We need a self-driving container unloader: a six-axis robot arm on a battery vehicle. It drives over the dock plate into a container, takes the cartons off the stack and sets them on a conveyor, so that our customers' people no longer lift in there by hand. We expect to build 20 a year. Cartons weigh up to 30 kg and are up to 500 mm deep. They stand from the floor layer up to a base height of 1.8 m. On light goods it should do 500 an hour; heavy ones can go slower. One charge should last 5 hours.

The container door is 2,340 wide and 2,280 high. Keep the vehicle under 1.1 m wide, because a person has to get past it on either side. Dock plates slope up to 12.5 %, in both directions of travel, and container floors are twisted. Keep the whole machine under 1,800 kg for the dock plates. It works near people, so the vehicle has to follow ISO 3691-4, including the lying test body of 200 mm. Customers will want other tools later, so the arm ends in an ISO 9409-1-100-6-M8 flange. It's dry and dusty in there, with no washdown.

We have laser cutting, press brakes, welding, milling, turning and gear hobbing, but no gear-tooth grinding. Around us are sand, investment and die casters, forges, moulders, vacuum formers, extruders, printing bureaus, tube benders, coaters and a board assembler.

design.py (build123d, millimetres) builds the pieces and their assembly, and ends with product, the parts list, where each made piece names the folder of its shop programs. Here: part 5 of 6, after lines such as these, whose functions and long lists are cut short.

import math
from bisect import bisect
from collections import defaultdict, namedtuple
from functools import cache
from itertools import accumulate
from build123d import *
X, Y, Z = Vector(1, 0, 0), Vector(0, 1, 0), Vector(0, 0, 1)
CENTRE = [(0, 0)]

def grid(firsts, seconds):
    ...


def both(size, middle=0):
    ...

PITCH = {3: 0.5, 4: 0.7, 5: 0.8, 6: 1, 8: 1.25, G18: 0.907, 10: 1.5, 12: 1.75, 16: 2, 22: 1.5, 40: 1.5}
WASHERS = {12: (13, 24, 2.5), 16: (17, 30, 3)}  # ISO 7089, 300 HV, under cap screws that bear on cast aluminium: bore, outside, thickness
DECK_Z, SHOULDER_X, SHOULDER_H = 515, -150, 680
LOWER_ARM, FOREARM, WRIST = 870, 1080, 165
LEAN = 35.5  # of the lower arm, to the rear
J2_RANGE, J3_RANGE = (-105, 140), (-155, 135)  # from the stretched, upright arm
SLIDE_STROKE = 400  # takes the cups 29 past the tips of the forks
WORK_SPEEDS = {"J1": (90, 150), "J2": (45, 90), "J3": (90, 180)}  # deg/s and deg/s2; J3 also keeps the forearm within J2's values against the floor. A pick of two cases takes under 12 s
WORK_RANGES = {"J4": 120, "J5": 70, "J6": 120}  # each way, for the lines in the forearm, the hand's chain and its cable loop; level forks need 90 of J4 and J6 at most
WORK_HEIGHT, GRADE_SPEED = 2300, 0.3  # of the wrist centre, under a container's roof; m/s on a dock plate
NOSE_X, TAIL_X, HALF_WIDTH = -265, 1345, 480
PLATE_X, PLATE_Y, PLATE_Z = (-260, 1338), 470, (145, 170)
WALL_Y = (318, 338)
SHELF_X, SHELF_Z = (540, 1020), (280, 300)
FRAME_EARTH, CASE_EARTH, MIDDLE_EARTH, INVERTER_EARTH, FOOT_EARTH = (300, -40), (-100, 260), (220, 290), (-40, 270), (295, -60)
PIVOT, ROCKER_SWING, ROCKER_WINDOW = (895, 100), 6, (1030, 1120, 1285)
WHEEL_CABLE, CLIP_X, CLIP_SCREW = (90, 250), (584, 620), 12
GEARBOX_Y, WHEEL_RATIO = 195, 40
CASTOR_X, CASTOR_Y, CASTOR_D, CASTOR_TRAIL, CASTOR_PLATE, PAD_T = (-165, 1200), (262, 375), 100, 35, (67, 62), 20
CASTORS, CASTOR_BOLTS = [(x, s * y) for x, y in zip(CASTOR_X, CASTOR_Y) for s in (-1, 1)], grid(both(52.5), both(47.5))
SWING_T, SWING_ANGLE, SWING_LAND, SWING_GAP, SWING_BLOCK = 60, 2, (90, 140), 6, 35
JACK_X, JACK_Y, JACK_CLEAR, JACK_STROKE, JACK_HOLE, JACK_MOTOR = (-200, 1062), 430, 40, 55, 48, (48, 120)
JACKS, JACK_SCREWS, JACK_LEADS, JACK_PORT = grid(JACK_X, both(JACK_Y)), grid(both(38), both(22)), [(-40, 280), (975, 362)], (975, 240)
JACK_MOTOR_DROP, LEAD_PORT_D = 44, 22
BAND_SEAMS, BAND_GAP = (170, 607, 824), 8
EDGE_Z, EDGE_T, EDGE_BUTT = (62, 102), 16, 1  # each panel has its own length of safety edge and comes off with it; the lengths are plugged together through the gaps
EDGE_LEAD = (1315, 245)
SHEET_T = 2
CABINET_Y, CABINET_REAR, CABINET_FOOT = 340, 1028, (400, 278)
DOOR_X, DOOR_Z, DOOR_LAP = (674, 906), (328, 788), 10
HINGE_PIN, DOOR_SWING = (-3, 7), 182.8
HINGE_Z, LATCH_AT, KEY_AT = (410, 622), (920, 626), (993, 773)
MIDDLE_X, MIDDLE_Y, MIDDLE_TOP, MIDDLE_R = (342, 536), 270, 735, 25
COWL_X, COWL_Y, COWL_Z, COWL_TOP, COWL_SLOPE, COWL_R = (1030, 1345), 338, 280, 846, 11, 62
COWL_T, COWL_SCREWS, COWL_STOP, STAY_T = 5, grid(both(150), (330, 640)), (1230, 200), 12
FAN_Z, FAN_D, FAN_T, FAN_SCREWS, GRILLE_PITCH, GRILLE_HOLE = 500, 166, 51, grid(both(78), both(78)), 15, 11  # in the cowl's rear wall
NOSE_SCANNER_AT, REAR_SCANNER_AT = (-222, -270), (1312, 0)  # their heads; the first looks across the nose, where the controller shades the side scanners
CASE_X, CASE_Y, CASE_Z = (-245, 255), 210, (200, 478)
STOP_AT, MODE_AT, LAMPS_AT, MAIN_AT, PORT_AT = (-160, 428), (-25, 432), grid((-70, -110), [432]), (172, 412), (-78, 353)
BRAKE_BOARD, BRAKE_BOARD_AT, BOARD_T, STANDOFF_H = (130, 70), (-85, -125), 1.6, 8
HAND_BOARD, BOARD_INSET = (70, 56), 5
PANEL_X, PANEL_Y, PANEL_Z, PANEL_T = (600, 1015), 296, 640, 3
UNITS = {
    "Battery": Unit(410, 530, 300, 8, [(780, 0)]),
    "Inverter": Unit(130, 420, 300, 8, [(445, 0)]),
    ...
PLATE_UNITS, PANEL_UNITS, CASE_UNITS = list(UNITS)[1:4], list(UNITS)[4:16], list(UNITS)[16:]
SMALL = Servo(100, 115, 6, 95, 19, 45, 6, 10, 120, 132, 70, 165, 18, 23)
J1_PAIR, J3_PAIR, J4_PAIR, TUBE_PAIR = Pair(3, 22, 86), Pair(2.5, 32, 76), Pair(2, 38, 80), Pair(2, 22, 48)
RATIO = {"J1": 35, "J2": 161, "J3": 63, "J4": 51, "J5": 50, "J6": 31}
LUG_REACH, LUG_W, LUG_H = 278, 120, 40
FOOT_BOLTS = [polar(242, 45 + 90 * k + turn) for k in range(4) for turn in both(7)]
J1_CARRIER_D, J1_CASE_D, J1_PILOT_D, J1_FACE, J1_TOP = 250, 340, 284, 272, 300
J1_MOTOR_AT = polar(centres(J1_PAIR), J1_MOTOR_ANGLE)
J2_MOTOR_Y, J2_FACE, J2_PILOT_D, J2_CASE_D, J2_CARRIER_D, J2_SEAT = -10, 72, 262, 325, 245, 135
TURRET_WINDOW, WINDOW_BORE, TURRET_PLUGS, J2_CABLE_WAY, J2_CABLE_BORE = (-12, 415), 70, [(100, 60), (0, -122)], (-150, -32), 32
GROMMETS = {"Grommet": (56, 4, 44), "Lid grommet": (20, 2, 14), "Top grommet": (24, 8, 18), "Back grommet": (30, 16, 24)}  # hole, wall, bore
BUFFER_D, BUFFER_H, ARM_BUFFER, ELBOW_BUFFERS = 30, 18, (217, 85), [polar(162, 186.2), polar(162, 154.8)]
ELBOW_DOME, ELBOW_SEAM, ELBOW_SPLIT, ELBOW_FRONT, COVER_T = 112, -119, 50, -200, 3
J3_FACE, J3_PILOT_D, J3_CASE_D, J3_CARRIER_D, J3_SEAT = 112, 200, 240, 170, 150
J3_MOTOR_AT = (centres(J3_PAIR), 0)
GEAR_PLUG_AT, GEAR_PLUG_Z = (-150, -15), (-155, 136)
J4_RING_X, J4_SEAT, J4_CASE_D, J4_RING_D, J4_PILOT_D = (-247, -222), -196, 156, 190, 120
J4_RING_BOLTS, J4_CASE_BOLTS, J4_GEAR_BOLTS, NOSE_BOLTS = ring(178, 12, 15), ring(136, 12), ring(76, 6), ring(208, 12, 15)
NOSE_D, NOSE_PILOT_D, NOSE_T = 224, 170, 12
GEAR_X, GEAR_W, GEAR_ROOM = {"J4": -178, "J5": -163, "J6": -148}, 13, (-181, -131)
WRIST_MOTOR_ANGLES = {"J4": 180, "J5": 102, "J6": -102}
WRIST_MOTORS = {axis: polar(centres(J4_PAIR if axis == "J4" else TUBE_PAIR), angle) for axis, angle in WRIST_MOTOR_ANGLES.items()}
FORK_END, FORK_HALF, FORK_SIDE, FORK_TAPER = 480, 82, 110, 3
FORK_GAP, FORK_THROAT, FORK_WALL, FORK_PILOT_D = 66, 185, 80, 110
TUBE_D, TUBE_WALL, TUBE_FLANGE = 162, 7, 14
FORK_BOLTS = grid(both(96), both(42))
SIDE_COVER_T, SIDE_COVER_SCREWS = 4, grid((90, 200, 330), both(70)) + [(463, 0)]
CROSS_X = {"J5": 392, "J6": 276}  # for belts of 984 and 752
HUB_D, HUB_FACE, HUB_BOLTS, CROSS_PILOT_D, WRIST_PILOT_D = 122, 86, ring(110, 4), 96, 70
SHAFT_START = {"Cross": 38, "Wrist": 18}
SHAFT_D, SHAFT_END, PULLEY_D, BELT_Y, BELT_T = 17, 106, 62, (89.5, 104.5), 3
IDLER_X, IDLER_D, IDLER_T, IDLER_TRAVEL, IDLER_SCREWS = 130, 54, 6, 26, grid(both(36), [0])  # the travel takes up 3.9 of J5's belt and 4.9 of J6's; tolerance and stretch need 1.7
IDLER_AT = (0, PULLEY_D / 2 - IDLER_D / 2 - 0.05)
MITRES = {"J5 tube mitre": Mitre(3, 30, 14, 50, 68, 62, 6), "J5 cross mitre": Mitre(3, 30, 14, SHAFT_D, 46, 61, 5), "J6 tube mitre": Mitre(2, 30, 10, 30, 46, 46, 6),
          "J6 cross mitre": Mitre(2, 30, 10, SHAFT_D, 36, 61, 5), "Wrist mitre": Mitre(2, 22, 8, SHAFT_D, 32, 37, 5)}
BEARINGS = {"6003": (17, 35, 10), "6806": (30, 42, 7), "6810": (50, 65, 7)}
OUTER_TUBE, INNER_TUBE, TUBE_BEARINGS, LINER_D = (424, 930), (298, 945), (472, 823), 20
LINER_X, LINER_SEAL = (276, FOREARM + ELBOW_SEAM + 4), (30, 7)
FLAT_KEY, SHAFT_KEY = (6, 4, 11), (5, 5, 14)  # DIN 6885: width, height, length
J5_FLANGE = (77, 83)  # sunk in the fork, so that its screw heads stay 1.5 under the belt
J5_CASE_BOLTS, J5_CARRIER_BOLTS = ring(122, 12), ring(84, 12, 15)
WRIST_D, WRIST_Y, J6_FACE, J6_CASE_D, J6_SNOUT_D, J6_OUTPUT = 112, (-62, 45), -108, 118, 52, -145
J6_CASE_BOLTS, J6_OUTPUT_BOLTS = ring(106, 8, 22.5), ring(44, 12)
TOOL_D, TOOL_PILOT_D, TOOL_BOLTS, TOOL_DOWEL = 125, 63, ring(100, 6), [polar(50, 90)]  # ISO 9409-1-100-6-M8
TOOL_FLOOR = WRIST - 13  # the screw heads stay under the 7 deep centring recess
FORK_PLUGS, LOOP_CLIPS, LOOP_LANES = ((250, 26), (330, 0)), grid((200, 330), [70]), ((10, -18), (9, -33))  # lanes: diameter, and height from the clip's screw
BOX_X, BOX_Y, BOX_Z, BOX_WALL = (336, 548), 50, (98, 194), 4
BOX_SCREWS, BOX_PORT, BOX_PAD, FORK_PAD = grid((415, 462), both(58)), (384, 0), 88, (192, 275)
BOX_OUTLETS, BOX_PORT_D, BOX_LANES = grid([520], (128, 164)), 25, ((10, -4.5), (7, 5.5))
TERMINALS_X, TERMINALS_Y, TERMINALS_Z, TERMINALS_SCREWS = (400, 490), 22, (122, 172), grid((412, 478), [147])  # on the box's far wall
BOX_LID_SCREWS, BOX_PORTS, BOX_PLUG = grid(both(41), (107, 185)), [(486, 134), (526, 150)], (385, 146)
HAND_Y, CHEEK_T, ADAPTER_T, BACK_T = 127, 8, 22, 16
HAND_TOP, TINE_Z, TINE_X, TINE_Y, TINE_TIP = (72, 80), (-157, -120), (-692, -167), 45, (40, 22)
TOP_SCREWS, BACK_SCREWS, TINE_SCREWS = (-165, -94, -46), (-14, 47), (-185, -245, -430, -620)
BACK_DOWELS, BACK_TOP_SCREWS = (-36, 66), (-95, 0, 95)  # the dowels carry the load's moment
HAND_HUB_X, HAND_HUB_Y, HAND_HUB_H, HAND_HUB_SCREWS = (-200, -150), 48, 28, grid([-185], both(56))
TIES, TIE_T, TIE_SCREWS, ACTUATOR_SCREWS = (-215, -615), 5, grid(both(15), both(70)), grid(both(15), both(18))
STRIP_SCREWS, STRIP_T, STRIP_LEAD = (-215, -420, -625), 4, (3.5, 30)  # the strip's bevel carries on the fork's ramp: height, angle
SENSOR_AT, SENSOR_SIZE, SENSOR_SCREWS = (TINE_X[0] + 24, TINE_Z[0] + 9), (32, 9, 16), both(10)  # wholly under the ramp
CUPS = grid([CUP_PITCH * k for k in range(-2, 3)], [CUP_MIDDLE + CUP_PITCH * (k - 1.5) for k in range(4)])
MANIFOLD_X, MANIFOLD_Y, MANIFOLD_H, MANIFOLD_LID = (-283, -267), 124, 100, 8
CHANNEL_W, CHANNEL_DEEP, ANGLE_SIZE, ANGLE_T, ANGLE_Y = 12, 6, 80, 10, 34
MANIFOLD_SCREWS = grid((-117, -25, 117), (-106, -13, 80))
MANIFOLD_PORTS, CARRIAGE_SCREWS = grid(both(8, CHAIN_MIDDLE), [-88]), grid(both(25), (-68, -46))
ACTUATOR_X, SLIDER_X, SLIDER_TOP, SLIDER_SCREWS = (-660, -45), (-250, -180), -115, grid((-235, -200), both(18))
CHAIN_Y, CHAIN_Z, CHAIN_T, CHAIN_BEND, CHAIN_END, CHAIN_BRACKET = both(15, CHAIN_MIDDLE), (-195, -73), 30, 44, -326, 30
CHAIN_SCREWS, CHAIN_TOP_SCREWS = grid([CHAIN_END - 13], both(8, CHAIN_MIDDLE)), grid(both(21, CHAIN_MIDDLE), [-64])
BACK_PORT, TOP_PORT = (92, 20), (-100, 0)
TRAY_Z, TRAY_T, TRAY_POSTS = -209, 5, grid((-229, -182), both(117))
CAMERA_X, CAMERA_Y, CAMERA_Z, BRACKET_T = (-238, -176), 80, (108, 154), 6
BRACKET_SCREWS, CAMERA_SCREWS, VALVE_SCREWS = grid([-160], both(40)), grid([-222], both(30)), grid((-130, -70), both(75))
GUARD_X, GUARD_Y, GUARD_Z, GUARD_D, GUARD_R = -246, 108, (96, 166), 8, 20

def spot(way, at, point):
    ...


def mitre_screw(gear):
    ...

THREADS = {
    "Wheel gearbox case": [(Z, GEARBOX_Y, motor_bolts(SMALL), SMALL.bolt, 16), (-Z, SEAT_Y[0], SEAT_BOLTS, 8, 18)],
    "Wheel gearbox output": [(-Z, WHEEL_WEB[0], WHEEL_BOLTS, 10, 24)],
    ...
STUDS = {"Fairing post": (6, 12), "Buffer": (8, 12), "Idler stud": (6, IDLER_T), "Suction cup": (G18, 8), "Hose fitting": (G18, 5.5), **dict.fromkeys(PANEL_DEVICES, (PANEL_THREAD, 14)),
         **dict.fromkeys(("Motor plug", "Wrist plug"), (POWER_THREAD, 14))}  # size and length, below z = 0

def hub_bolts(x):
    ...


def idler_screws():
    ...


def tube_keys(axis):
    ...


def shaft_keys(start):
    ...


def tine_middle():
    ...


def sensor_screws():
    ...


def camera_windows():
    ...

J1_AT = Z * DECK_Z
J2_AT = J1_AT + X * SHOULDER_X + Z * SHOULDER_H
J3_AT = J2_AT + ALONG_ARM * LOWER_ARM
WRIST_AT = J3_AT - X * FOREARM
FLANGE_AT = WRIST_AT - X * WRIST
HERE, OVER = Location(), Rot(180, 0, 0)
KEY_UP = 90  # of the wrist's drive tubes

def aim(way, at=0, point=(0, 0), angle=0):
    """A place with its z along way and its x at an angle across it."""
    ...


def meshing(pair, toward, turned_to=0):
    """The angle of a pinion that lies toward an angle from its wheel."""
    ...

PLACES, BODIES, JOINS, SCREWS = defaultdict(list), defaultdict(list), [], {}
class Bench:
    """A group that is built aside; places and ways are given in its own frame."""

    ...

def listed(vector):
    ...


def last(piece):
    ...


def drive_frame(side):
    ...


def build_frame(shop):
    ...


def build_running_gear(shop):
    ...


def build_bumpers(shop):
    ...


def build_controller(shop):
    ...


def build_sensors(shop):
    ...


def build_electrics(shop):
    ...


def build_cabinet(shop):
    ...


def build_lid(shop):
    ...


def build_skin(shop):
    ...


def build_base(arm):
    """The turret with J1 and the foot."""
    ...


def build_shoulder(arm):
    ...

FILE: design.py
def build_gear_case(case):
    """The forearm's tube with the drive tubes, J4 and the three wrist motors."""
    front, along = Pos(-FOREARM, 0, 0), aim(X)
    tubes = front * aim(X, angle=KEY_UP)
    forearm = case.put("Forearm tube", front, body="forearm")
    rings = [case.bearing("6810", tubes * Pos(0, 0, TUBE_BEARINGS[0]), -X * 30, ("forearm", forearm), ("J5 tube", None))]
    outer = case.put("Outer tube", tubes, X * 430, body="J5 tube", press=rings)
    case.bearing("6810", tubes * Pos(0, 0, TUBE_BEARINGS[1]), X * 130, ("forearm", forearm), ("J5 tube", outer))
    rings = [case.bearing("6806", tubes * Pos(0, 0, OUTER_TUBE[0]), -X * 30, ("J5 tube", outer), ("J6 tube", None))]
    inner = case.put("Inner tube", tubes, X * 650, body="J6 tube", press=rings)
    case.put("Liner bush", tubes * Pos(0, 0, INNER_TUBE[0]), -X * 30, body="J6 tube", press=[inner])
    case.bearing("6806", tubes * Pos(0, 0, OUTER_TUBE[1] - BEARINGS["6806"][2]), X * 40, ("J5 tube", outer), ("J6 tube", inner))
    case.put("Liner bush", tubes * Pos(0, 0, INNER_TUBE[1] - 10), X * 30, body="J6 tube", press=[inner])

    def key(axis, end):
        d, z = tube_keys(axis)[end]
        case.put("Flat key", tubes * Pos(d / 2 - FLAT_KEY[1] / 2, 0, z), Z * 120, body=f"{axis} tube")

    for axis in ("J5", "J6"):
        name, place = f"{axis} tube mitre", tubes * Pos(0, 0, CROSS_X[axis])
        case.put(f"{axis} spacer", tubes, -X * 200, body=f"{axis} tube")
        key(axis, 0)
        case.put(name, place, -X * 180, body=f"{axis} tube")
        case.set_screw(place, 5, 6, MITRES[name].bore, mitre_screw(MITRES[name]), f"{axis} tube")
    case.unit([("J4 reducer case", along), ("J4 reducer output", along, "forearm"), ("J4 reducer input", along, "J4 input")], X * 140)
    case.screws(6, 35, X, J4_RING_X[0] - 20, J4_RING_BOLTS, body="forearm", singly=True)
    case.put("Nose ring", along, X * 120)
    case.screws(6, 22, -X, J4_SEAT + 10, J4_CASE_BOLTS)
    case.put("J4 gear", aim(X, GEAR_X["J4"]), X * 70, body="J4 input")
    case.screws(6, 18, -X, GEAR_X["J4"] + GEAR_W - 6, J4_GEAR_BOLTS, body="J4 input")
    for axis, tube in (("J5", outer), ("J6", inner)):
        key(axis, 1)
        case.put(f"{axis} gear", aim(X, GEAR_X[axis], angle=KEY_UP), X * 50, body=f"{axis} tube", glue=[tube])  # keyed, in retaining compound
    housing = case.put("Gear case", HERE, X * 90)
    case.screws(6, 25, X, ELBOW_FRONT - NOSE_T, NOSE_BOLTS, singly=True)
    for way, z in zip((Z, -Z), GEAR_PLUG_Z):
        case.plugs(way, z + way.Z, [GEAR_PLUG_AT])
    case.several("Stop collar", [aim(Y, 116, at) for at in ELBOW_BUFFERS], Y * 30)
    case.screws(12, 20, -Y, 116 + 8, ELBOW_BUFFERS)
    case.put("Cable liner", front * along, X * 720, body="forearm")
    case.put("Liner seal", aim(X, ELBOW_SEAM - LINER_SEAL[1]), X * 30, press=[housing])
    for axis, pair, piece, plug, hub in (("J4", J4_PAIR, "J4 pinion", -90, 32), ("J5", TUBE_PAIR, "Wrist pinion", 180, 14), ("J6", TUBE_PAIR, "Wrist pinion", 180, 14)):
        far = ELBOW_SEAM - GEAR_X[axis]
        place = Pos(0, 0, far) * OVER if axis == "J6" else Pos(0, 0, far - GEAR_W)
        case.motor("Wrist", SMALL, axis, -X, ELBOW_SEAM, WRIST_MOTORS[axis], plug, meshing(pair, WRIST_MOTOR_ANGLES[axis], KEY_UP * (axis != "J4")), (piece, place, 5, 8, -hub / 2))
    return case


def build_hub(fork, name, way, x, mitre_name, body):
    """A shaft in its hub, with a mitre at one end and a pulley at the other."""
    hub, gear = fork.aside(f"{body} hub", aim(way, 0, (x, 0), 180 * (x == 0))), MITRES[mitre_name]
    seat = hub.put(f"{name} hub")
    inner = hub.bearing("6003", Pos(0, 0, gear.back), -Z * 30, (hub.body, seat), (body, None))
    shaft = hub.put(f"{name} shaft", HERE, Z * 100, body=body, press=[inner])
    hub.bearing("6003", Pos(0, 0, HUB_FACE - BEARINGS["6003"][2]), Z * 50, (hub.body, seat), (body, shaft))
    for z, piece, move, screw in zip(shaft_keys(SHAFT_START[name]), (mitre_name, "Pulley" if x else "Plain pulley"), (-Z * 60, Z * 40), (mitre_screw(gear), sum(BELT_Y) / 2)):
        hub.put("Shaft key", Pos(SHAFT_D / 2 - 3, 0, z), X * 70, body=body)
        hub.put(piece, HERE, move, body=body)
        hub.set_screw(HERE, 5, 6, SHAFT_D, screw, body)
    fork.take(hub, way * 110)
    fork.screws(5, 16, -way, way.Y * HUB_FACE, hub_bolts(x))
    return seat


def build_wrist(fork):
    shell = fork.aside("fork casting")
    casting = shell.put("Fork")
    shell.put("Cable duct", HERE, -Z * 30, X * 300, glue=[casting, last("Cable liner")])  # both joints are set in sealant
    fork.take(shell, -X * 260)
    fork.plugs(-Z, BOX_PAD, FORK_PLUGS[:1])
    fork.plugs(Z, 1 - FORK_HALF, FORK_PLUGS[1:])
    fork.put("Box seal", Pos(*BOX_PORT, BOX_PAD - 12), Z * 30, press=[casting])
    fork.screws(10, 30, -X, FORK_END + TUBE_FLANGE, FORK_BOLTS)
    build_hub(fork, "Cross", Y, CROSS_X["J5"], "J5 cross mitre", "J5 cross")
    build_hub(fork, "Cross", -Y, CROSS_X["J6"], "J6 cross mitre", "J6 cross")
    wrist, nose = fork.aside("wrist", body="wrist"), aim(-X)
    housing = wrist.put("Wrist body")
    wrist.plugs(-Z, WRIST_D / 2, CENTRE)
    ring = wrist.bearing("6810", aim(Y, WRIST_Y[0]), -Y * 30, ("wrist", housing), ("forearm", None))
    reducer, gear = wrist.aside("J6 reducer", nose), MITRES["Wrist mitre"]
    shaft = Rot(0, 0, 180 / gear.teeth)
    reducer.unit([("J6 reducer case", HERE), ("J6 reducer output", HERE, "hand"), ("J6 reducer input", shaft, "J6 input")])
    reducer.put("Wrist mitre", shaft, -Z * 40, body="J6 input")
    reducer.set_screw(shaft, 5, 6, SHAFT_D, mitre_screw(gear), "J6 input")
    wrist.take(reducer, -X * 110)
    wrist.screws(5, 40, X, -134, J6_CASE_BOLTS)
    wrist.put("Tool flange", nose, -X * 30, body="hand")
    wrist.screws(6, 18, X, -TOOL_FLOOR, J6_OUTPUT_BOLTS, body="hand")
    fork.take(wrist, -X * 160)
    fork.unit([("J5 reducer case", aim(Y)), ("J5 reducer carrier", aim(Y), "wrist"), ("J5 reducer input", aim(Y), "J5 input")], Y * 90)
    fork.screws(5, 16, -Y, J5_FLANGE[1], J5_CASE_BOLTS)
    fork.screws(6, 50, -Y, HUB_FACE - 6, J5_CARRIER_BOLTS, body="wrist")
    pulley = fork.aside("J5 pulley", aim(Y), "J5 input")
    pulley.put("Plain pulley")
    pulley.set_screw(HERE, 5, 6, SHAFT_D, sum(BELT_Y) / 2, "J5 input")
    fork.take(pulley, Y * 40)
    JOINS.append([ring, build_hub(fork, "Wrist", -Y, 0, "Wrist mitre", "wrist shaft"), "press"])
    for axis, way, flip in (("J5", Y, HERE), ("J6", -Y, OVER)):
        fork.step([fork.copy(f"{axis} belt", aim(way))], in_place="wound")  # an endless belt, hooked over the flanged pulley and slid onto the plain one while the idler is off
        idler, top = fork.aside(f"{axis} idler", aim(way, way.Y * FORK_WALL, (IDLER_X, 0))), Pos(*IDLER_AT, IDLER_T)
        idler.put("Idler plate")
        idler.unit([("Idler stud", top), ("Idler roller", top, f"{axis} idler")], Z * 20)
        fork.take(idler, way * 50)  # drawn where it just touches; in use it is set further out, until the belt is taut
        fork.screws(5, 16, -way, way.Y * (FORK_WALL + IDLER_T), idler_screws())
        fork.put("Side cover", Pos(way * FORK_SIDE) * flip, way * 30)
        fork.sunk(4, 12, -way, way.Y * (FORK_SIDE + SIDE_COVER_T), [at for at in SIDE_COVER_SCREWS if way.Y < 0 or at not in LOOP_CLIPS])
    fork.several("Loop clip", [Pos(spot(Y, FORK_SIDE + SIDE_COVER_T, at)) for at in LOOP_CLIPS], Y * 30)
    fork.screws(4, 16, -Y, FORK_SIDE + SIDE_COVER_T + 3, LOOP_CLIPS)
    fork.put("Forearm box", HERE, Z * 40)
    fork.screws(5, 12, -Z, BOX_PAD + 5, BOX_SCREWS)
    for way, piece, at in (*((-Y, "Port plug", at) for at in BOX_PORTS[::-1]), (-Y, "Hand plug", BOX_PLUG), (Y, "Hose union", BOX_OUTLETS[0]), (Y, "Port plug", BOX_OUTLETS[1])):
        fork.device(piece, aim(way, way.Y * BOX_Y, at), BOX_WALL, -X * 220)
    fork.put("Box terminals", HERE, -Y * 10, -X * 180)
    fork.buttons(4, 10, -Y, BOX_Y, TERMINALS_SCREWS)
    lid = fork.aside("box lid", Pos(BOX_X[0], 0, 0))
    lid.board("Hand board", HAND_BOARD, aim(X, -SHEET_T, (0, sum(BOX_Z) / 2)), lid.put("Box lid"))
    fork.take(lid, -X * 40)
    fork.screws(3.5, 13, X, BOX_X[0] - SHEET_T, BOX_LID_SCREWS, "Tapping screw")
    return fork.steps


def build_hand(wrist):
    back, (low, high), lid = -ADAPTER_T - BACK_T, TINE_Z, MANIFOLD_X[1] + MANIFOLD_LID
    wrist.put("Small diamond pin", aim(-X) * Pos(*TOOL_DOWEL[0], -10) * Rot(0, 0, 90), -X * 30, press=[last("Tool flange")])
    wrist.put("Hand adapter", aim(-X), -X * 30)
    plate = wrist.put("Back plate", HERE, -X * 30)
    wrist.put("Back grommet", aim(X, back, BACK_PORT), -X * 30)
    wrist.screws(8, 50, X, back, TOOL_BOLTS)
    hand = wrist.aside("hand")
    hand.unit([("Actuator body", HERE), ("Actuator slider", HERE, "carriage")])
    hand.several("Fork tie", [Pos(x, 0, low) for x in TIES], -Z * 20)
    hand.buttons(5, 16, Z, low - TIE_T, [(x + p, q) for x in TIES for p, q in ACTUATOR_SCREWS])
    for side, s in (("Right", 1), ("Left", -1)):
        tine, y = hand.aside(f"{side} tine".lower()), s * tine_middle()
        tine.put("Tine", Pos(0, y, 0))
        tine.put("Wear strip", Pos(0, y, high), Z * 20)
        tine.sunk(4, 10, -Z, high + STRIP_T, grid(STRIP_SCREWS, [y]))
        tine.put("Tip sensor", Pos(spot(Y, s * TINE_Y - SENSOR_SIZE[1] * (s > 0), SENSOR_AT)), -Y * s * 20)
        tine.screws(3, 16, Y * s, s * (TINE_Y - SENSOR_SIZE[1]), sensor_screws())
        hand.take(tine, Y * s * 70)
    hand.buttons(5, 16, Z, low - TIE_T, [(x + p, q) for x in TIES for p, q in TIE_SCREWS])
    carriage = hand.aside("carriage", body="carriage")
    manifold = carriage.put("Manifold")
    carriage.several("Suction cup", [aim(-X, MANIFOLD_X[0], at) for at in CUPS], -X * 20)
    carriage.put("Manifold lid", HERE, X * 20, glue=[manifold])  # a film of flange sealant, which parts again; the screws hold it
    carriage.sunk(4, 16, -X, lid, MANIFOLD_SCREWS)
    carriage.several("Hose fitting", [aim(X, lid, at) for at in MANIFOLD_PORTS], X * 20)
    carriage.put("Carriage angle", HERE, X * 30)
    carriage.screws(5, 16, -X, lid + ANGLE_T, CARRIAGE_SCREWS)
    hand.take(carriage, Z * 140)
    hand.screws(5, 16, -Z, SLIDER_TOP + ANGLE_T, SLIDER_SCREWS, body="carriage")
    tray = hand.aside("chain tray")
    tray.put("Chain tray")
    tray.unit([("Energy chain", HERE), ("Chain bracket", HERE, "carriage")], Z * 30)
    tray.screws(5, 30, -Z, CHAIN_Z[0] + 1, CHAIN_SCREWS)
    tray.several("Nut", [aim(-Z, TRAY_Z - TRAY_T, at) for at in CHAIN_SCREWS], -Z * 20)
    hand.take(tray, X * 320)
    for x, y in TRAY_POSTS:
        hand.put("Tray post", Pos(x, y, TRAY_Z), Y * math.copysign(40, y))
    hand.screws(5, 65, Z, TRAY_Z - TRAY_T, TRAY_POSTS)
    hand.screws(5, 10, -X, lid + 4, CHAIN_TOP_SCREWS, body="carriage")
    top, seat = hand.aside("top plate"), HAND_TOP[1] + BRACKET_T
    top.put("Top plate")
    top.put("Top grommet", Pos(*TOP_PORT, HAND_TOP[0]), Z * 20)
    top.several("Vacuum valve", [Pos(0, y, HAND_TOP[0]) for y in sorted({y for _, y in VALVE_SCREWS})], -Z * 20)
    top.put("Hand hub", Pos(0, 0, HAND_TOP[0]), -Z * 20)
    top.screws(4, 10, Z, HAND_TOP[0] - 4, VALVE_SCREWS + HAND_HUB_SCREWS)
    camera = top.aside("camera")
    bracket = camera.put("Camera bracket")
    camera.put("Camera guard", Pos(GUARD_X, 0, 0), Z * 30, weld=[bracket])
    camera.unit([("Camera", HERE), *(("Camera window", aim(X, CAMERA_X[0] + 1, at)) for at in camera_windows())], Z * 100)
    camera.screws(5, 16, Z, HAND_TOP[1], CAMERA_SCREWS)
    top.take(camera, Z * 30)
    top.screws(5, 12, -Z, seat, BRACKET_SCREWS)
    for side, s in (("Right", 1), ("Left", -1)):
        hand.put(f"{side} cheek", Pos(0, s * HAND_Y, 0), Y * s * 30)
        hand.sunk(6, 20, -Y * s, s * (HAND_Y + CHEEK_T), grid(TINE_SCREWS, [sum(TINE_Z) / 2]))
    hand.take(top, Z * 100)
    for s in (1, -1):
        hand.screws(4, 16, -Y * s, s * (HAND_Y + CHEEK_T), grid(TOP_SCREWS, [sum(HAND_TOP) / 2]))
    wrist.take(hand, -X * 140)
    for s in (1, -1):
        wrist.several("Dowel", [aim(-Y * s, s * (HAND_Y + CHEEK_T), at) for at in grid([back + BACK_T / 2], BACK_DOWELS)], Y * s * 30, press=[plate])
        wrist.sunk(6, 20, -Y * s, s * (HAND_Y + CHEEK_T), grid([back + BACK_T / 2], BACK_SCREWS))
    wrist.screws(4, 25, -X, -ADAPTER_T, grid(BACK_TOP_SCREWS, [sum(HAND_TOP) / 2]))
    return wrist.steps


def build():
    shop = Bench("robot", "chassis")
    for stage in (build_frame, build_running_gear, build_bumpers, build_sensors, build_controller, build_electrics, build_cabinet, build_lid):
        stage(shop)
    arm = Bench("arm", "turret", Pos(J1_AT))
    build_base(arm)
    build_shoulder(arm)
    arm.steps += build_wrist(Bench("fork", "forearm", Pos(WRIST_AT)))
    shop.take(arm, Z * 25, -X * 65, Z * 500)
    shop.screws(16, 70, -Z, DECK_Z + LUG_H, FOOT_BOLTS, singly=True)
    build_skin(shop)
    return shop.steps + build_hand(Bench("tool", "hand", Pos(FLANGE_AT)))


ORDER = build()


def copies(name, piece):
    return [place * piece for place in PLACES[name]]


# Materials, finishes and bought units

IVORY, BLACK, PINK, GREY = "#e8eae4 paint", "#2a2a2c paint", "#ec6b80 plastic", "#c9cacb paint"
MADE = {
    ("mild steel S235", BLACK): ["Main plate", "Jack rib", "Frame wall", "Pedestal post", "Pedestal corner", "Deck", "Shelf", "Controller rail", "Controller tab", "Ballast", "Drive seat", "Swing axle", "Castor pad", "Pivot block",
                                 "Right front bumper", "Left front bumper", "Rear bumper", "Front cap", "Rear cap",
                                 "Bumper tab", "Side skirt", "Wheel skirt", "Deck box", "Deck box floor", "Cowl stay"],
    ("steel DC01", BLACK): ["Right cabinet side", "Left cabinet side", "Cabinet front", "Door", "Cabinet lid", "Roof bridge", "Middle cover", "Middle front", "Middle hatch"],
    ("steel DC01", GREY): ["Controller tray", "Option cover", "Controller hood", "Duct half"],
    ("steel DC01", IVORY): ["Connector plate", "Box lid"],
    ("mild steel S235", IVORY): ["Harness guard", "Stop dog"],
    ("galvanised steel DX51D", "zinc steel"): ["Electrical panel"],
    ("mild steel S235", "zinc steel"): ["Idler plate"],
    ("ABS", PINK): ["Right pod", "Left pod", "Sill fairing", "Left sill fairing", "Wheel fairing", "Right rear fairing", "Left rear fairing", "Cowl"],
    ("PA12", BLACK): ["Beacon base"],
    ("PA12", "#d5d5d5 plastic"): ["Cable duct"],
    ("PA12", IVORY): ["Elbow cover", "Forearm box"],
    ("ductile iron", IVORY): ["Foot", "Turret"],
    ("aluminium A356", IVORY): ["Lower arm", "Elbow housing", "Gear case", "Forearm tube", "Fork", "Wrist body"],
    ("aluminium 6061-T6", IVORY): ["Shoulder lid", "Elbow lid", "Side cover", "Nose ring"],
    ("aluminium 6061-T6", "aluminium"): ["J3 motor plate", "Cross hub", "Wrist hub", "Hand adapter", "Back plate", "Top plate", "Left cheek", "Right cheek", "Tine", "Fork tie", "Carriage angle", "Manifold", "Manifold lid", "Chain tray", "Tray post"],
    ("stainless steel 304", "stainless steel"): ["Camera bracket", "Camera guard", "Cable liner"],
    ("steel C45", "steel"): ["Rocker pin", "Axle pin", "Tool flange", "Outer tube", "Inner tube", "J5 spacer", "J6 spacer", "Cross shaft", "Wrist shaft", "J1 cable tube", "J3 cable tube"],
    ("alloy steel 42CrMo4", "steel"): ["J1 pinion", "J1 gear", "J3 pinion", "J3 gear", "J4 pinion", "J4 gear", "Wrist pinion", "J5 gear", "J6 gear"],
    ("acetal (POM)", "#1f3a32 plastic"): ["Wear strip"],
    ("FR4", "green plastic"): ["Brake board", "Hand board"],
}
DARK, RUBBER = "#1c1c1e plastic", "black rubber"
MONITORED = ", ".join([*(f"{axis} {speed} deg/s and {ramp} deg/s2" for axis, (speed, ramp) in WORK_SPEEDS.items()), *(f"{axis} +-{reach} deg" for axis, reach in WORK_RANGES.items()), f"wrist under {WORK_HEIGHT}"])
BOUGHT = [  # name, material, finish, grams of each part
    ("AC servo motor 200 V 4.5 kW 28 N m, to 5000 rpm, with 24 V brake of 28 N m and absolute encoder", "steel", DARK, {"Large stator": 21000, "Large rotor": 950}),
    # J1 holds no weight: a brake as strong as J2's would skid the vehicle round on its jacks
    ("AC servo motor 200 V 4.5 kW 28 N m, to 5000 rpm, with 24 V brake of 16 N m and absolute encoder", "steel", DARK, {"Slew stator": 21000, "Slew rotor": 950}),
    ("AC servo motor 200 V 3 kW 12 N m, to 5000 rpm, with 24 V brake and absolute encoder", "steel", DARK, {"Elbow stator": 10700, "Elbow rotor": 300}),
    ("AC servo motor 200 V 1 kW 4.8 N m, to 5000 rpm, with 24 V brake and absolute encoder", "steel", DARK, {"Wrist stator": 4800, "Wrist rotor": 190}),
    ("servo motor 48 V 1.5 kW 4.8 N m, 11 N m peak, with 24 V brake of 8 N m and encoder", "steel", DARK, {"Wheel stator": 4800, "Wheel rotor": 190}),
    # A robot's maker has its reducers built to order; those of the wrist are smaller than catalogue units of their torque
    ("hollow cycloidal reducer 35:1, 3100 N m, with main bearings", "steel", IVORY, {"J1 reducer case": 19500, "J1 reducer carrier": 30500, "J1 reducer input": 1400}),
    ("cycloidal reducer 161:1, 3100 N m, with main bearings", "steel", IVORY, {"J2 reducer case": 8600, "J2 reducer carrier": 32000, "J2 reducer input": 800}),
    ("hollow cycloidal reducer 63:1, 1600 N m, with main bearings", "steel", IVORY, {"J3 reducer case": 5400, "J3 reducer carrier": 9200, "J3 reducer input": 900}),
    ("hollow strain wave reducer 51:1, 400 N m, with cross roller bearing", "steel", IVORY, {"J4 reducer case": 3100, "J4 reducer output": 4800, "J4 reducer input": 1100}),
    ("cycloidal reducer 50:1, 400 N m, with main bearings", "steel", "steel", {"J5 reducer case": 800, "J5 reducer carrier": 2400, "J5 reducer input": 300}),
    ("cycloidal reducer 31:1, 230 N m, with main bearings", "steel", IVORY, {"J6 reducer case": 2300, "J6 reducer output": 1700, "J6 reducer input": 200}),
    (f"planetary wheel gearbox {WHEEL_RATIO}:1, 400 N m", "steel", "steel", {"Wheel gearbox case": 5600, "Wheel gearbox output": 3400, "Wheel gearbox input": 300}),
    ("polyurethane drive wheel 250 x 70, 1000 kg", "cast iron", RUBBER, {"Drive wheel": 11000}),
    ("swivel castor 100 x 56, polyurethane, 700 kg", "steel", "blackened steel", {"Castor plate": 1300, "Castor fork": 1500, "Castor wheel": 1400}),
    ("plain bush 30 x 34 x 25, PTFE lined", "bronze", "bronze", {"Pivot bush": 40}),
    (f"electric ball screw jack 48 V 200 W 12 kN, stroke {JACK_STROKE}, with motor, brake, encoder and urethane pad", "steel", "blackened steel", {"Jack case": 3400, "Jack foot": 1200}),
    *((f"rubber safety edge 40 x 16, {length}, 24 V, with {ends}", "rubber", RUBBER, {name: grams})
      for name, length, ends, grams in (("Safety edge", "1000 long with a corner", "a keyed plug at each end", 485), ("Wheel edge", "216 long", "a keyed plug at each end", 105), ("Side edge", "436 long", "a keyed plug and an end resistor", 210))),
    ("screw-on hinge 36 x 50", "zinc", DARK, {"Hinge frame leaf": 25, "Hinge door leaf": 22}),
    ("turn catch 40 x 36 with a detent at each quarter turn", "zinc", DARK, {"Door latch": 22, "Latch bar": 14}),
    ("ribbed plug for square tube 100 x 3", "HDPE", DARK, {"Deck box cap": 55}),
    ("hexagon spacer M6 x 139, male and female", "steel", "zinc steel", {"Fairing post": 160}),
    ("safety laser scanner 24 V 7 W, 275 degrees", "ABS", DARK, {"Scanner": 1150}),
    ("safety laser scanner 24 V 6 W, 270 degrees, at the nose", "ABS", DARK, {"Nose scanner": 600}),
    ("safety laser scanner 24 V 6 W, 270 degrees, at the tail", "ABS", DARK, {"Rear scanner": 600}),
    ("charging socket 48 V 60 A, two poles", "PC", DARK, {"Charging socket": 140}),
    ("emergency stop button 22 mm, two contacts 24 V 3 A", "PA6", "#d8232a plastic", {"Stop button": 60}),
    ("key switch 22 mm, 24 V 3 A", "PA6", DARK, {"Key switch": 55}),
    ("LED pilot lamp 22 mm, 24 V 0.5 W", "PC", DARK, {"Pilot lamp": 20}),
    ("LED marker lamp 22 mm, 24 V 1 W", "PC", "#b9b9a0 plastic", {"Corner lamp": 30}),
    ("network camera 22 mm, 24 V 3 W", "aluminium", "#d5d5d5 plastic", {"Roof camera": 70}),
    ("keyed circular plug and socket 22 mm, 250 V 40 A", "zinc", "nickel", {"Port plug": 70}),
    ("keyed power plug and socket M40, 630 V, 4 x 75 A (150 A for 10 s) and two brake contacts", "zinc", "nickel", {"Motor plug": 480}),
    ("keyed power plug and socket M40, 250 V, 10 x 30 A and six brake contacts", "zinc", "nickel", {"Wrist plug": 480}),
    ("ring nut M40 x 1.5", "brass", "nickel", {"Power nut": 35}),
    ("push-in bulkhead union M22 for hose 10", "brass", "nickel", {"Hose union": 60}),
    ("keyed angle socket for a second tool, 24 V 4 A", "aluminium", IVORY, {"Hand plug": 180}),
    ("main switch with breaker 250 V 40 A", "PA6", "#d5d5d5 plastic", {"Main switch": 220}),
    ("pendant socket 24 V with frame", "PA6", "#d5d5d5 plastic", {"Service port": 60}),
    ("LED signal beacon 24 V 2 W", "PC", DARK, {"Beacon body": 190}),
    ("LED signal beacon 24 V 2 W", "PC", "#f07a1e plastic", {"Beacon lens": 18}),
    ("ring nut M22 x 1.5", "PA6", DARK, {"Panel nut": 3}),
    ("LiFePO4 battery 48 V 300 Ah with protection and thermistors", "steel", "#3b4652 paint", {"Battery": 125000}),
    ("inverter 48 V to 200 V three-phase, 7.5 kVA, with two breakers, insulation monitor and cooling", "aluminium", "aluminium", {"Inverter": 34000}),
    ("dry vacuum pump 200 V 0.75 kW, 25 m3/h, with thermal cut-out and relief at -0.6 bar", "aluminium", "#6b7178 paint", {"Vacuum pump": 24000}),
    ("vacuum tank 8 l with filter and non-return valve", "steel", "#6b7178 paint", {"Vacuum tank": 5500}),
    ("fanless vision computer 24 V 120 W", "aluminium", "aluminium", {"Vision computer": 4200}),
    (f"servo drive 48 V 35 A, 80 A peak, with brake output, safe torque off and safely limited speed ({GRADE_SPEED} m/s on a grade)", "aluminium", DARK, {"Wheel drive": 1100}),
    ("DC converter 48 V to 24 V 30 A", "aluminium", "aluminium", {"Converter": 1300}),
    ("safety controller 24 V 10 W", "PC", "#e6c229 plastic", {"Safety controller": 600}),
    ("Ethernet switch 24 V 5 W", "steel", DARK, {"Network switch": 400}),
    ("contactor 48 V 250 A, coil 24 V", "PA6", DARK, {"Contactor": 550}),
    ("fuse 250 A 80 V in holder", "PA6", DARK, {"Main fuse": 220}),
    ("fuse block 80 V with ways of 20, 20, 40, 40 and 63 A", "PA6", DARK, {"Fuse block": 320}),
    ("fuse block 32 V with ways of 2, 2, 5 and 7.5 A", "PA6", DARK, {"Branch fuses": 140}),
    ("battery isolator 48 V 250 A with lockable handle", "PA6", "#d8232a plastic", {"Battery isolator": 380}),
    ("pre-charge relay 48 V 10 A with resistor 10 ohms and fuse, coil 24 V", "PA6", DARK, {"Precharge relay": 160}),
    ("four-axis motor drive 48 V, 4 x 10 A peak, with brake outputs and safe torque off", "aluminium", DARK, {"Jack drive": 700}),
    ("axial fan 180 x 51, 24 V 26 W, 400 m3/h, with finger guard", "PA6", DARK, {"Cowl fan": 750}),
    ("rubber edge trim for a window 376 x 100 in sheet of 2", "rubber EPDM", RUBBER, {"Edge trim": 35}),
    (f"six-axis servo amplifier 200 V, 3 x 90 A and 3 x 30 A peak, with braking chopper, safe stop 1 and a safety monitor set to {MONITORED}", "aluminium", "aluminium", {"Servo amplifier": 8500}),
    ("power unit 200 V 40 A with two contactors, 48 V 10 A behind them and 24 V 15 A ahead of them", "aluminium", "aluminium", {"Power unit": 3800}),
    ("braking resistor 20 ohms 400 W, 4 kW for 5 s, in an aluminium case with thermal cut-out", "aluminium", "aluminium", {"Braking resistor": 1000}),
    ("two-channel safety relay, two force-guided contacts 24 V DC 10 A in series and a feedback contact, coils 24 V", "PA6", "#e6c229 plastic", {"Brake relay": 320}),
    ("motion computer 24 V 40 W", "steel", "zinc steel", {"Motion computer": 1900}),
    ("fan tray, three fans 24 V 5 W with finger guards", "PA6", DARK, {"Fan tray": 750}),
    ("encoder backup battery 3.6 V in holder with protection", "ABS", DARK, {"Encoder battery": 110}),
    ("junction block 250 V with keyed plugs, three of 30 A for motors and four for encoders", "PA6", DARK, {"Junction block": 180}),
    ("rotary shaft seal 56 x 72 x 8 NBR", "rubber NBR", RUBBER, {"J1 lip seal": 22}),
    ("rotary shaft seal 50 x 62 x 7 NBR", "rubber NBR", RUBBER, {"J3 lip seal": 12}),
    ("rotary shaft seal 20 x 30 x 7 NBR", "rubber NBR", RUBBER, {"Liner seal": 5}),
    ("terminal block with keyed plugs: 48 V 16 A, 24 V with a 4 A fuse, two safety channels, six coil lines and a shielded Ethernet pair", "PA6", DARK, {"Box terminals": 130}),
    ("sealing insert 25 for two cables, 10 and 7", "rubber NBR", RUBBER, {"Box seal": 6}),

    *((f"O-ring {d - 4.6:g} x 3 NBR", "rubber NBR", RUBBER, {f"{axis} O-ring": round(d / 35)}) for axis, d in (("J1", J1_PILOT_D), ("J2", J2_PILOT_D), ("J3", J3_PILOT_D))),
    *((f"cable grommet {bore} for a {hole} hole in a wall of {wall}", "rubber EPDM", RUBBER, {name: round(hole * (wall + 5) / 45)}) for name, (hole, wall, bore) in GROMMETS.items()),
    *((f"cable sleeve for a {hole} hole, 22 long", "rubber EPDM", RUBBER, {name: grams}) for name, hole, grams in (("Window sleeve", WINDOW_BORE, 28), ("Column sleeve", J2_CABLE_BORE, 8))),
    ("cable clamp 58 x 14 with rubber lining and two M5 nuts", "PA6", DARK, {"Cable clamp": 28}),
    ("double cable clip for 10 and 9", "PA6", DARK, {"Loop clip": 8}),
    ("cable clip 12 on a spacer of 30", "PA6", DARK, {"Cable clip": 18}),
    ("steel stop collar 30 x 18 with urethane tyre, for an M12 screw", "steel", RUBBER, {"Stop collar": 45}),
    ("plain bush 20 x 22 x 10, PTFE lined", "bronze", "bronze", {"Liner bush": 5}),
    ("toothed belt idler 8M, 22 teeth, on two ball bearings, with M6 stud", "aluminium", "aluminium", {"Idler stud": 18, "Idler roller": 110}),
    ("diamond locating pin 12 x 40, hardened, shank m6, head g6", "steel", "steel", {"Diamond pin": 30}),
    ("diamond locating pin 8 x 20, hardened, shank p6, head 7.97", "steel", "steel", {"Small diamond pin": 6}),
    ("rubber buffer 30 x 18 with M8 stud", "rubber NR", RUBBER, {"Buffer": 28}),
    *((f"hardened mitre gear, module {gear.module}, {gear.teeth} teeth, bore {gear.bore}", "steel", "steel", {name: grams}) for (name, gear), grams in zip(MITRES.items(), (465, 570, 195, 300, 105))),
    ("toothed pulley 8M, 25 teeth, 15 wide, two flanges", "steel", "steel", {"Pulley": 400}),
    ("toothed pulley 8M, 25 teeth, 15 wide, one flange", "steel", "steel", {"Plain pulley": 370}),
    # J5's belt pulls 330 N at rated torque and 820 N at peak
    *((f"high-torque toothed belt 8M {2 * x + 200} x 15, aramid cord, 1000 N", "rubber CR", RUBBER, {f"{axis} belt": round(x / 5)}) for axis, x in CROSS_X.items()),
    # Both rings are pressed, and that takes up the extra clearance
    *((f"ball bearing {size}-2RS C3, {' x '.join(map(str, BEARINGS[size]))}", "steel", "steel", {f"Bearing {size} outer": grams, f"Bearing {size} inner": grams // 2}) for size, grams in zip(BEARINGS, (26, 16, 34))),
    ("parallel key DIN 6885 6 x 4 x 11", "steel", "steel", {"Flat key": 2}),
    ("parallel key DIN 6885 5 x 5 x 14", "steel", "steel", {"Shaft key": 2.5}),
    (f"electric ball screw slide 48 V 400 W 450 N, stroke {SLIDE_STROKE}, with motor, encoder, spring brake and a drive with two-channel safe torque off", "aluminium", DARK, {"Actuator body": 3600, "Actuator slider": 400}),
    ("photoelectric sensor 24 V 0.5 W", "ABS", "#8c8f92 plastic", {"Tip sensor": 15}),
    ("bellows suction cup 45 with G1/8 stud and 0.6 flow restrictor", "rubber NBR", RUBBER, {"Suction cup": 32}),
    ("push-in fitting G1/8 for hose 8", "brass", "nickel", {"Hose fitting": 14}),
    ("vacuum solenoid valve 3/2, 24 V 5 W, with pressure switch", "aluminium", "#3a3c40 plastic", {"Vacuum valve": 260}),
    ("junction box 24 V 4 W with Ethernet switch, four inputs, fuses and keyed sockets; 48 V 10 A, two safety channels and two coil lines are led through", "aluminium", DARK, {"Hand hub": 220}),
    ("energy chain 30 x 30, radius 46, with end brackets", "PA6", DARK, {"Energy chain": 340, "Chain bracket": 22}),
    ("3D camera 24 V 12 W", "aluminium", "#2f6fc4 paint", {"Camera": 850}),
    ("3D camera 24 V 12 W", "glass", DARK, {"Camera window": 2}),
]
STANDARDS = {"Screw": "ISO4762 M", "Button screw": "ISO7380 M", "Sunk screw": "ISO10642 M", "Set screw": "ISO4026 M", "Tapping screw": "TAPPING "}


def thread_list(name):
    found = [(False, size, spot(way, at, p), way * depth) for way, at, points, size, depth in THREADS.get(name, ()) for p in points]
    found += [(True, STUDS[name][0], Vector(), -Z * STUDS[name][1])] if name in STUDS else []
    return {"threads": [{"male": male, "d": d, "pitch": PITCH[d], "from": listed(at), "to": listed(at + run)} for male, d, at, run in found]} if found else {}


def piece_list():
    pieces = {name: {"folder": name.lower().replace(" ", "_"), "material": material, "finish": finish} for (material, finish), names in MADE.items() for name in names}
    pieces |= {name: {"bought": bought, "material": material, "finish": finish, "grams": grams, **thread_list(name)} for bought, material, finish, parts in BOUGHT for name, grams in parts.items()}
    pieces |= {name: {"bought": f"{STANDARDS[kind]}{size}x{length}", "finish": "blackened steel" if kind == "Button screw" else "zinc steel"} for name, (kind, size, length) in SCREWS.items()}
    return pieces | {"Nut": {"bought": "ISO7040 M5"}, "Clinch nut": {"bought": "CLINCH M5"}, "Small clinch nut": {"bought": "CLINCH M4"},
                     "Dowel": {"bought": "ISO2338 8x20"}, "Foot dowel": {"bought": "ISO2338 12x40"}, "Plate dowel": {"bought": "ISO2338 6x20"}, **{f"Washer M{size}": {"bought": f"ISO7089 M{size}"} for size in WASHERS},
                     "Standoff": {"bought": f"STANDOFF M3x{STANDOFF_H}"}}


# Joints and gear trains

def joint(name, on, at, axis, moves=None, kind="hinge", **words):
    return {"name": name, "type": kind, "on": on, "moves": moves or name, "at": listed(at), "axis": listed(axis), **words}


def first(piece, body):
    return next(copy for copy in BODIES[body] if copy.rpartition("-")[0] == piece)


def couple(follows, drive, follower, driver, on=None, **words):
    return {"follows": follows, "drive": drive, "between": [first(follower, follows), first(driver, on or drive)], **words}


def joint_list():
    """The ranges are the bare arm's; with this hand and on this vehicle the controller keeps to WORK_RANGES and WORK_SPEEDS, and keeps the arm off the vehicle."""
    elbow = 90 + LEAN
    joints = [joint("J1", "chassis", J1_AT, Z, "turret", range=[-180, 180]), joint("J2", "turret", J2_AT, -Y, "lower arm", range=[LEAN + a for a in J2_RANGE]),
              joint("J3", "lower arm", J3_AT, Y, "elbow", range=[elbow + a for a in J3_RANGE]), joint("J4", "elbow", J3_AT, X, "forearm", range=[-360, 360]),
              joint("J5", "forearm", WRIST_AT, Y, "wrist", range=[-145, 145]), joint("J6", "wrist", WRIST_AT, X, "hand", range=[-360, 360]),
              joint("slide", "hand", FLANGE_AT, -X, "carriage", "slide", range=[0, SLIDE_STROKE]),
              joint("J1 input", "turret", J1_AT, Z), joint("J1 rotor", "turret", Vector(J1_MOTOR_AT), Z), joint("J2 rotor", "turret", J2_AT, -Y),
              joint("J3 input", "elbow", J3_AT, Y), joint("J3 rotor", "elbow", J3_AT + spot(Y, 0, J3_MOTOR_AT), Y), joint("J4 input", "elbow", J3_AT, X),
              joint("J5 input", "forearm", WRIST_AT, Y), joint("J6 input", "wrist", WRIST_AT, X),
              joint("wrist shaft", "wrist", WRIST_AT, Y)]  # its bearings sit in the fork; its angle is counted from the wrist, whose mitre it drives
    joints += [joint(f"{axis} rotor", "elbow", J3_AT + spot(X, 0, at), X) for axis, at in WRIST_MOTORS.items()]
    for axis, x in CROSS_X.items():
        joints += [joint(f"{axis} tube", "forearm", J3_AT, X), joint(f"{axis} cross", "forearm", WRIST_AT + X * x, Y)]
    for axis, place in zip(CROSS_X, PLACES["Idler roller"]):
        joints.append(joint(f"{axis} idler", "forearm", place.position, Y))
    for k, (side, s) in enumerate((("right", 1), ("left", -1)), 1):
        joints += [joint(f"{side} latch", "chassis", spot(Y, s * CABINET_Y, LATCH_AT), Y, holds_by=[f"Door latch-{k}", f"Latch bar-{k}"]),
                   joint(f"{side} door", "chassis", Vector(DOOR_X[0] + HINGE_PIN[0], s * (CABINET_Y + HINGE_PIN[1])), Z * s, range=[0, DOOR_SWING], after={f"{side} latch": 90}, holds_by="hand")]
    for side in ("right", "left"):
        axle = drive_frame(side).position
        joints += [joint(f"{side} rocker", "chassis", spot(Y, 0, PIVOT), -Y, range=list(both(ROCKER_SWING)), holds_by="load"), joint(f"{side} wheel", f"{side} rocker", axle, -Y), joint(f"{side} wheel rotor", f"{side} rocker", axle, -Y)]
    joints.append(joint("swing axle", "chassis", Vector(CASTOR_X[0], 0, PIVOT[1]), X, range=list(both(SWING_ANGLE)), holds_by="load"))
    for k, ((x, y), on) in enumerate(zip(CASTORS, ("swing axle", "swing axle", "left rocker", "right rocker")), 1):
        joints += [joint(f"castor {k}", on, Vector(x, y), Z), joint(f"castor wheel {k}", f"castor {k}", Vector(x + CASTOR_TRAIL, y, CASTOR_D / 2), -Y)]
    joints += [joint(f"jack {k}", "chassis", Vector(*at, PLATE_Z[0]), -Z, kind="slide", range=[0, JACK_STROKE]) for k, at in enumerate(JACKS, 1)]
    return joints


# The J5 motor also turns with J4, and the J6 motor with both J4 and J5; each couple and drive names only one of them
COUPLED = {"J5": "J4", "J6": "J5"}


def spur(pair):
    return -pair.wheel / pair.pinion


def couple_list():
    couples = [couple("J1 input", "J1", "J1 reducer input", "J1 reducer carrier", "chassis", ratio=RATIO["J1"], unit=True), couple("J1 rotor", "J1 input", "J1 pinion", "J1 gear", ratio=spur(J1_PAIR)),
               couple("J2 rotor", "J2", "J2 reducer input", "J2 reducer carrier", "lower arm", ratio=RATIO["J2"], unit=True),
               couple("J3 input", "J3", "J3 reducer input", "J3 reducer carrier", "lower arm", ratio=RATIO["J3"], unit=True), couple("J3 rotor", "J3 input", "J3 pinion", "J3 gear", ratio=spur(J3_PAIR)),
               couple("J4 input", "J4", "J4 reducer input", "J4 reducer output", "forearm", ratio=RATIO["J4"], unit=True), couple("J4 rotor", "J4 input", "J4 pinion", "J4 gear", ratio=spur(J4_PAIR)),
               couple("J5 input", "J5", "J5 reducer input", "J5 reducer carrier", "wrist", ratio=RATIO["J5"], unit=True), couple("J5 cross", "J5 input", "Pulley", "Plain pulley", belt="J5 belt-1"),
               couple("J6 input", "J6", "J6 reducer input", "J6 reducer output", "hand", ratio=RATIO["J6"], unit=True), couple("wrist shaft", "J6 input", "Wrist mitre", "Wrist mitre", ratio=-1),
               couple("J6 cross", "wrist shaft", "Pulley", "Plain pulley", belt="J6 belt-1")]
    for axis, hand in (("J5", -1), ("J6", 1)):
        couples += [couple(f"{axis} tube", f"{axis} cross", f"{axis} tube mitre", f"{axis} cross mitre", ratio=hand), couple(f"{axis} rotor", f"{axis} tube", "Wrist pinion", f"{axis} gear", ratio=spur(TUBE_PAIR))]
    return couples + [couple(f"{side} wheel rotor", f"{side} wheel", "Wheel gearbox input", "Wheel gearbox output", ratio=WHEEL_RATIO, unit=True) for side in ("right", "left")]


def drive_list():
    ratings = {"J1": ("Slew", 2200, 5500, 180), "J2": ("Large", 3000, 7500, 180), "J3": ("Elbow", 1450, 4000, 160), "J4": ("Wrist", 385, 960, 185), "J5": ("Wrist", 385, 960, 165), "J6": ("Wrist", 228, 570, 280),
               "right wheel": ("Wheel", 175, 400, 460), "left wheel": ("Wheel", 175, 400, 460)}
    drives = []
    for name, (kind, rated, peak, speed) in ratings.items():
        rotor = first(f"{kind} rotor", f"{name} rotor")
        drives.append({"joint": name, "by": [rotor.replace("rotor", "stator"), rotor], "rated": rated, "peak": peak, "speed": speed, "brake": True, **({"with": COUPLED[name]} if name in COUPLED else {})})
    drives += [{"joint": f"jack {k}", "by": [f"Jack case-{k}", f"Jack foot-{k}"], "rated": 12000, "peak": 18000, "speed": 10, "brake": True} for k in (1, 2, 3, 4)]
    return drives + [{"joint": "slide", "by": ["Actuator body-1", "Actuator slider-1"], "rated": 450, "peak": 900, "speed": 800, "brake": True}]


def stop_list():
    stops = [{"joint": "swing axle", "at": at, "between": ["Swing axle-1", "Main plate-1"]} for at in both(SWING_ANGLE)]
    for k, side in enumerate(("right", "left"), 1):
        stops += [{"joint": f"{side} rocker", "at": at, "between": [f"Drive seat-{k}", other]} for at, other in ((-ROCKER_SWING, "Shelf-1"), (ROCKER_SWING, "Main plate-1"))]
        stops += [{"joint": f"{side} door", "at": at, "between": [f"Door-{k}", f"{side.title()} cabinet side-1"]} for at in (0, DOOR_SWING)]
    return stops


def jacks_at(stroke):
    return {f"jack {k}": stroke for k in (1, 2, 3, 4)}


# Cables and hoses

def cable(d, *route, finish=RUBBER):
    """The route names a body and then corners on it; corners are rounded to four diameters where there is room."""
    corners, on = [], "chassis"
    for item in route:
        if isinstance(item, str):
            on = item
        else:
            corners.append((on, Vector(item)))
    legs = [b - a for (_, a), (_, b) in zip(corners, corners[1:])]
    wanted = [0, *(4 * d * math.tan(math.radians(a.get_angle(b)) / 2) + 1 for a, b in zip(legs, legs[1:])), 0]
    shares = [min(1, 0.99 * leg.length / max(a + b, 1)) for leg, a, b in zip(legs, wanted, wanted[1:])]
    through = [(*corners[0], legs[0])]
    for k, (on, corner) in enumerate(corners[1:-1]):
        before, after, reach = legs[k], legs[k + 1], wanted[k + 1] * min(shares[k:k + 2])
        through += [(on, corner - before.normalized() * reach, before), (on, corner + after.normalized() * reach, after)]
    return {"d": d, "finish": finish, "through": [[on, listed(at), listed(way.normalized())] for on, at, way in (*through, (*corners[-1], legs[-1]))]}


def terminal(name, y=0, copy=0):
    unit = UNITS[name]
    base = PLATE_Z[1] if name in PLATE_UNITS else PANEL_Z if name in PANEL_UNITS else CASE_Z[0] + SHEET_T if name in CASE_UNITS else SHELF_Z[1]
    return Vector(unit.at[copy][0] - unit.length / 2 + 9, unit.at[copy][1] + y, base + unit.height - 12)


def rising(start, level):
    return start, Vector(start.X, start.Y, level)


def jumper(d, start, end, level, *between, finish=RUBBER):
    return cable(d, *rising(start, level), *between, *rising(end, level)[::-1], finish=finish)


def tail(piece, copy=0, run=30):
    """The terminals of a panel device and a point behind them."""
    return [(PLACES[piece][copy] * Pos(0, 0, -30 - reach)).position for reach in (0, run)]


def near(origin, *points):
    return [origin + Vector(p) for p in points]


RED, EARTH, HOSE = "red rubber", "#9db82a plastic", "#26272a plastic"


def supply_cables():
    fused, minus = (lambda y: terminal("Fuse block", y)), (lambda y: terminal("Battery", y))
    isolated = lambda y: terminal("Battery isolator", y)
    cables = [jumper(14, terminal("Battery", -230), terminal("Main fuse", -10), 770, finish=RED), jumper(14, terminal("Main fuse", 8), isolated(-14), 795, finish=RED), jumper(14, isolated(1), terminal("Contactor", -18), 815, finish=RED),
              cable(14, *rising(terminal("Contactor"), 810), (612, -110, 810), (612, -110, 690), *rising(terminal("Inverter", -110), 690)[::-1], finish=RED), jumper(14, minus(-150), terminal("Inverter", -150), 690),
              jumper(9, isolated(14), fused(-29), 835, finish=RED), jumper(9, terminal("Contactor", 14), fused(-19), 800, finish=RED),
              jumper(4, isolated(20), terminal("Precharge relay", -10), 745, finish=RED), jumper(4, terminal("Precharge relay", 10), terminal("Contactor", -28), 752, finish=RED),
              jumper(7, fused(-10), terminal("Converter", 25), 848, finish=RED), jumper(7, minus(-195), terminal("Converter", 5), 745), jumper(9, fused(28), terminal("Contactor", 12, 1), 780, finish=RED),
              jumper(7, fused(19), terminal("Jack drive", 20), 840, finish=RED), jumper(7, minus(-175), terminal("Jack drive", -20), 770),
              cable(13, (380, *MAIN_AT), tail("Main switch")[0]), cable(9, *rising(terminal("Inverter", -190), 520), (545, -190, 520), (555, -282, 420), (1040, -282, 420), (1150, -180, 420), (1150, -180, 355))]
    for start, shift, finish in (([*rising(terminal("Contactor", -6, 1), 800), (850, 76, 800), (640, 76, 800), (560, 76, 720), (560, 240, 660)], 5, RED), ([*rising(minus(180), 680), (550, 250, 680)], -5, RUBBER)):
        run = [(555, 286, 520), (500, 286, 330), (300, 282, 272), (150, 282, 272), (-60, 272, 380), (-205, 272, 380), (-205, WALL_Y[1], 380)]
        cables.append(cable(9, *start, *near(Z * shift, *run), finish=finish))
    for k, (side, s) in enumerate((("right", 1), ("left", -1))):
        plug, level = (drive_frame(side) * Pos(0, WHEEL_CABLE[0], SMALL.square / 2 + SMALL.plug)).position, WHEEL_CABLE[1]
        cables += [jumper(9, fused(10 * k), terminal("Wheel drive", 24, k), 815 + 12 * k, finish=RED), jumper(9, minus(40 - 115 * k), terminal("Wheel drive", 0, k), 790),
                   cable(12, *rising(terminal("Wheel drive", -24, k), 810), (590, 6 - 85 * k, 810), (590, plug.Y, 700), (526, plug.Y, 640), (526, plug.Y, level), (plug.X, plug.Y, level), f"{side} rocker", plug)]
        (front_x, front_y), (rear_x, rear_y), motor, low = *JACK_LEADS, s * (JACK_Y - 30), PLATE_Z[0] - JACK_MOTOR_DROP
        cables += [cable(7, *rising(terminal("Jack drive", 4 * s), 825), (640, s * 200, 825), (575, s * 250, 720), (560, s * 284, 560), (520, s * 284, 230), (front_x, s * front_y, 230), (front_x, s * front_y, low), (front_x, s * JACK_Y, low), (JACK_X[0] + JACK_MOTOR[1], s * JACK_Y, low)),
                   cable(7, *rising(terminal("Jack drive", 12 * s), 780), (840, s * 70 - 30, 780), (1032, s * 70 - 30, 780), (1032, s * 235, 600), (1032, s * 235, JACK_PORT[1]), (rear_x, s * 235, JACK_PORT[1]), (rear_x, s * rear_y, JACK_PORT[1]),
                         (rear_x, s * rear_y, low), (rear_x, motor, low))]
    return cables


def earth_wires():
    """A star from the frame's stud."""
    stud = Vector(*FRAME_EARTH, PLATE_Z[1] + 6)
    ends = ([(stud.X, *INVERTER_EARTH), (380, *INVERTER_EARTH)], [(stud.X, stud.Y, 210), (stud.X, *CASE_EARTH), (CASE_X[1] + 5, *CASE_EARTH)],
            [(stud.X, stud.Y, 230), (stud.X, *MIDDLE_EARTH), (MIDDLE_X[0] - 5, *MIDDLE_EARTH)], [(stud.X, stud.Y, 200), (stud.X, -225, 240), (stud.X, -225, 475), (*FOOT_EARTH, 475), (*FOOT_EARTH, DECK_Z - 6)])
    return [cable(5, stud, *end, finish=EARTH) for end in ends]


def signal_cables():
    ways, switch, branch = iter(range(-50, 55, 5)), (lambda y: terminal("Network switch", y)), (lambda y: terminal("Branch fuses", y))

    def safety():
        return terminal("Safety controller", next(ways))

    cables = [jumper(9, terminal("Converter", -15), branch(-14), 760), jumper(6, branch(-5), terminal("Vision computer", -70), 862), jumper(6, branch(2), safety(), 855), jumper(5, branch(9), switch(-20), 846),
              cable(4, *rising(branch(15), 735), (1040, -155, 735), (1270, -86, 600), (1270, -86, FAN_Z), (COWL_X[1] - COWL_T - FAN_T, -86, FAN_Z)),
              jumper(5, terminal("Vision computer", -45), switch(0), 765), jumper(5, switch(14), safety(), 760), jumper(5, safety(), terminal("Jack drive"), 858), jumper(4, safety(), terminal("Precharge relay"), 822)]
    for k in (0, 1):
        cables += [jumper(5, safety(), terminal("Wheel drive", 12, k), 845 + 7 * k), jumper(5, safety(), terminal("Contactor", 25, k), 770 + 7 * k), jumper(5, switch(-13 + 6 * k), terminal("Wheel drive", -11, k), 800 + 6 * k)]
    for level, (end, behind) in ((800, near(X * -6, *tail("Beacon body", run=50))), (820, tail("Stop button", 1)), (775, tail("Key switch", 1)), (842, tail("Key switch", 2))):
        cables.append(cable(5, *rising(safety(), level), behind, end))
    end, behind = tail("Roof camera", run=24)
    cables.append(cable(4, *rising(terminal("Vision computer", -80), 872), (behind.X, behind.Y, 872), behind, end))
    cables.append(cable(5, *rising(safety(), 780), (1040, 246, 780), (1040, 10, 640), (1256, 10, 640), (1256, 10, 250), (REAR_SCANNER_AT[0] - 37, 10, 250)))
    x, y = NOSE_SCANNER_AT
    cables.append(cable(5, *rising(safety(), 812), (630, -262, 812), (570, -280, 660), (570, -287, 360), (300, -287, 250), (-100, y, 250), (x + 37, y, 250)))
    (x, y), start, levels = EDGE_LEAD, safety(), both(10, sum(EDGE_Z) / 2)
    for s, z in zip((1, -1), levels):
        cables.append(cable(3, *near(Y * 2 * s, *rising(start, 770), (1048, 254, 770), (1048, 295, 600), (1048, 295, 250), (1270, 295, 250), (x, y, 250), (x, y, z), (1330, y - 30, z), (1330, 0, z), (TAIL_X, 0, z))))
        for seam in BAND_SEAMS[1:]:
            cables.append(cable(3, *((seam + p, s * (HALF_WIDTH - inset), level) for p, inset, level in zip((-2, -2, 2, 2), (0, 40, 40, 0), sorted(levels * 2)))))
    for k, s in enumerate((1, -1)):
        lamp, behind = tail("Corner lamp", k, 20)
        for d, lane, end in ((6, 305, [(-5, s * 305, 250), (-5, s * WALL_Y[1], 250)]), (4, 296, [(-70, s * 296, 300), (-70, s * 385, 300), behind, lamp])):
            cables.append(cable(d, *rising(safety(), 800 + d), (630, s * (lane - 25), 800 + d), (570, s * (lane - 20), 660), (570, s * lane, 360), (300, s * lane, 260), (60, s * lane, 260), *end))
    cables.append(cable(7, *rising(terminal("Vision computer", -20), 790), (610, 165, 790), (610, 165, 700), (366, 155, 700), (366, 155, 428), (100, 155, 428), (-131, 155, 432), (-131, 100, 432), terminal("Motion computer", 40)))
    cables.append(cable(6, *rising(safety(), 790), (618, -175, 790), (605, -175, 705), (366, -165, 705), (366, -165, 428), (80, -165, 428), *rising(terminal("Power unit", 35), 428)[::-1]))
    cables.append(jumper(5, terminal("Power unit", 28), terminal("Servo amplifier", -35), 445))
    return cables
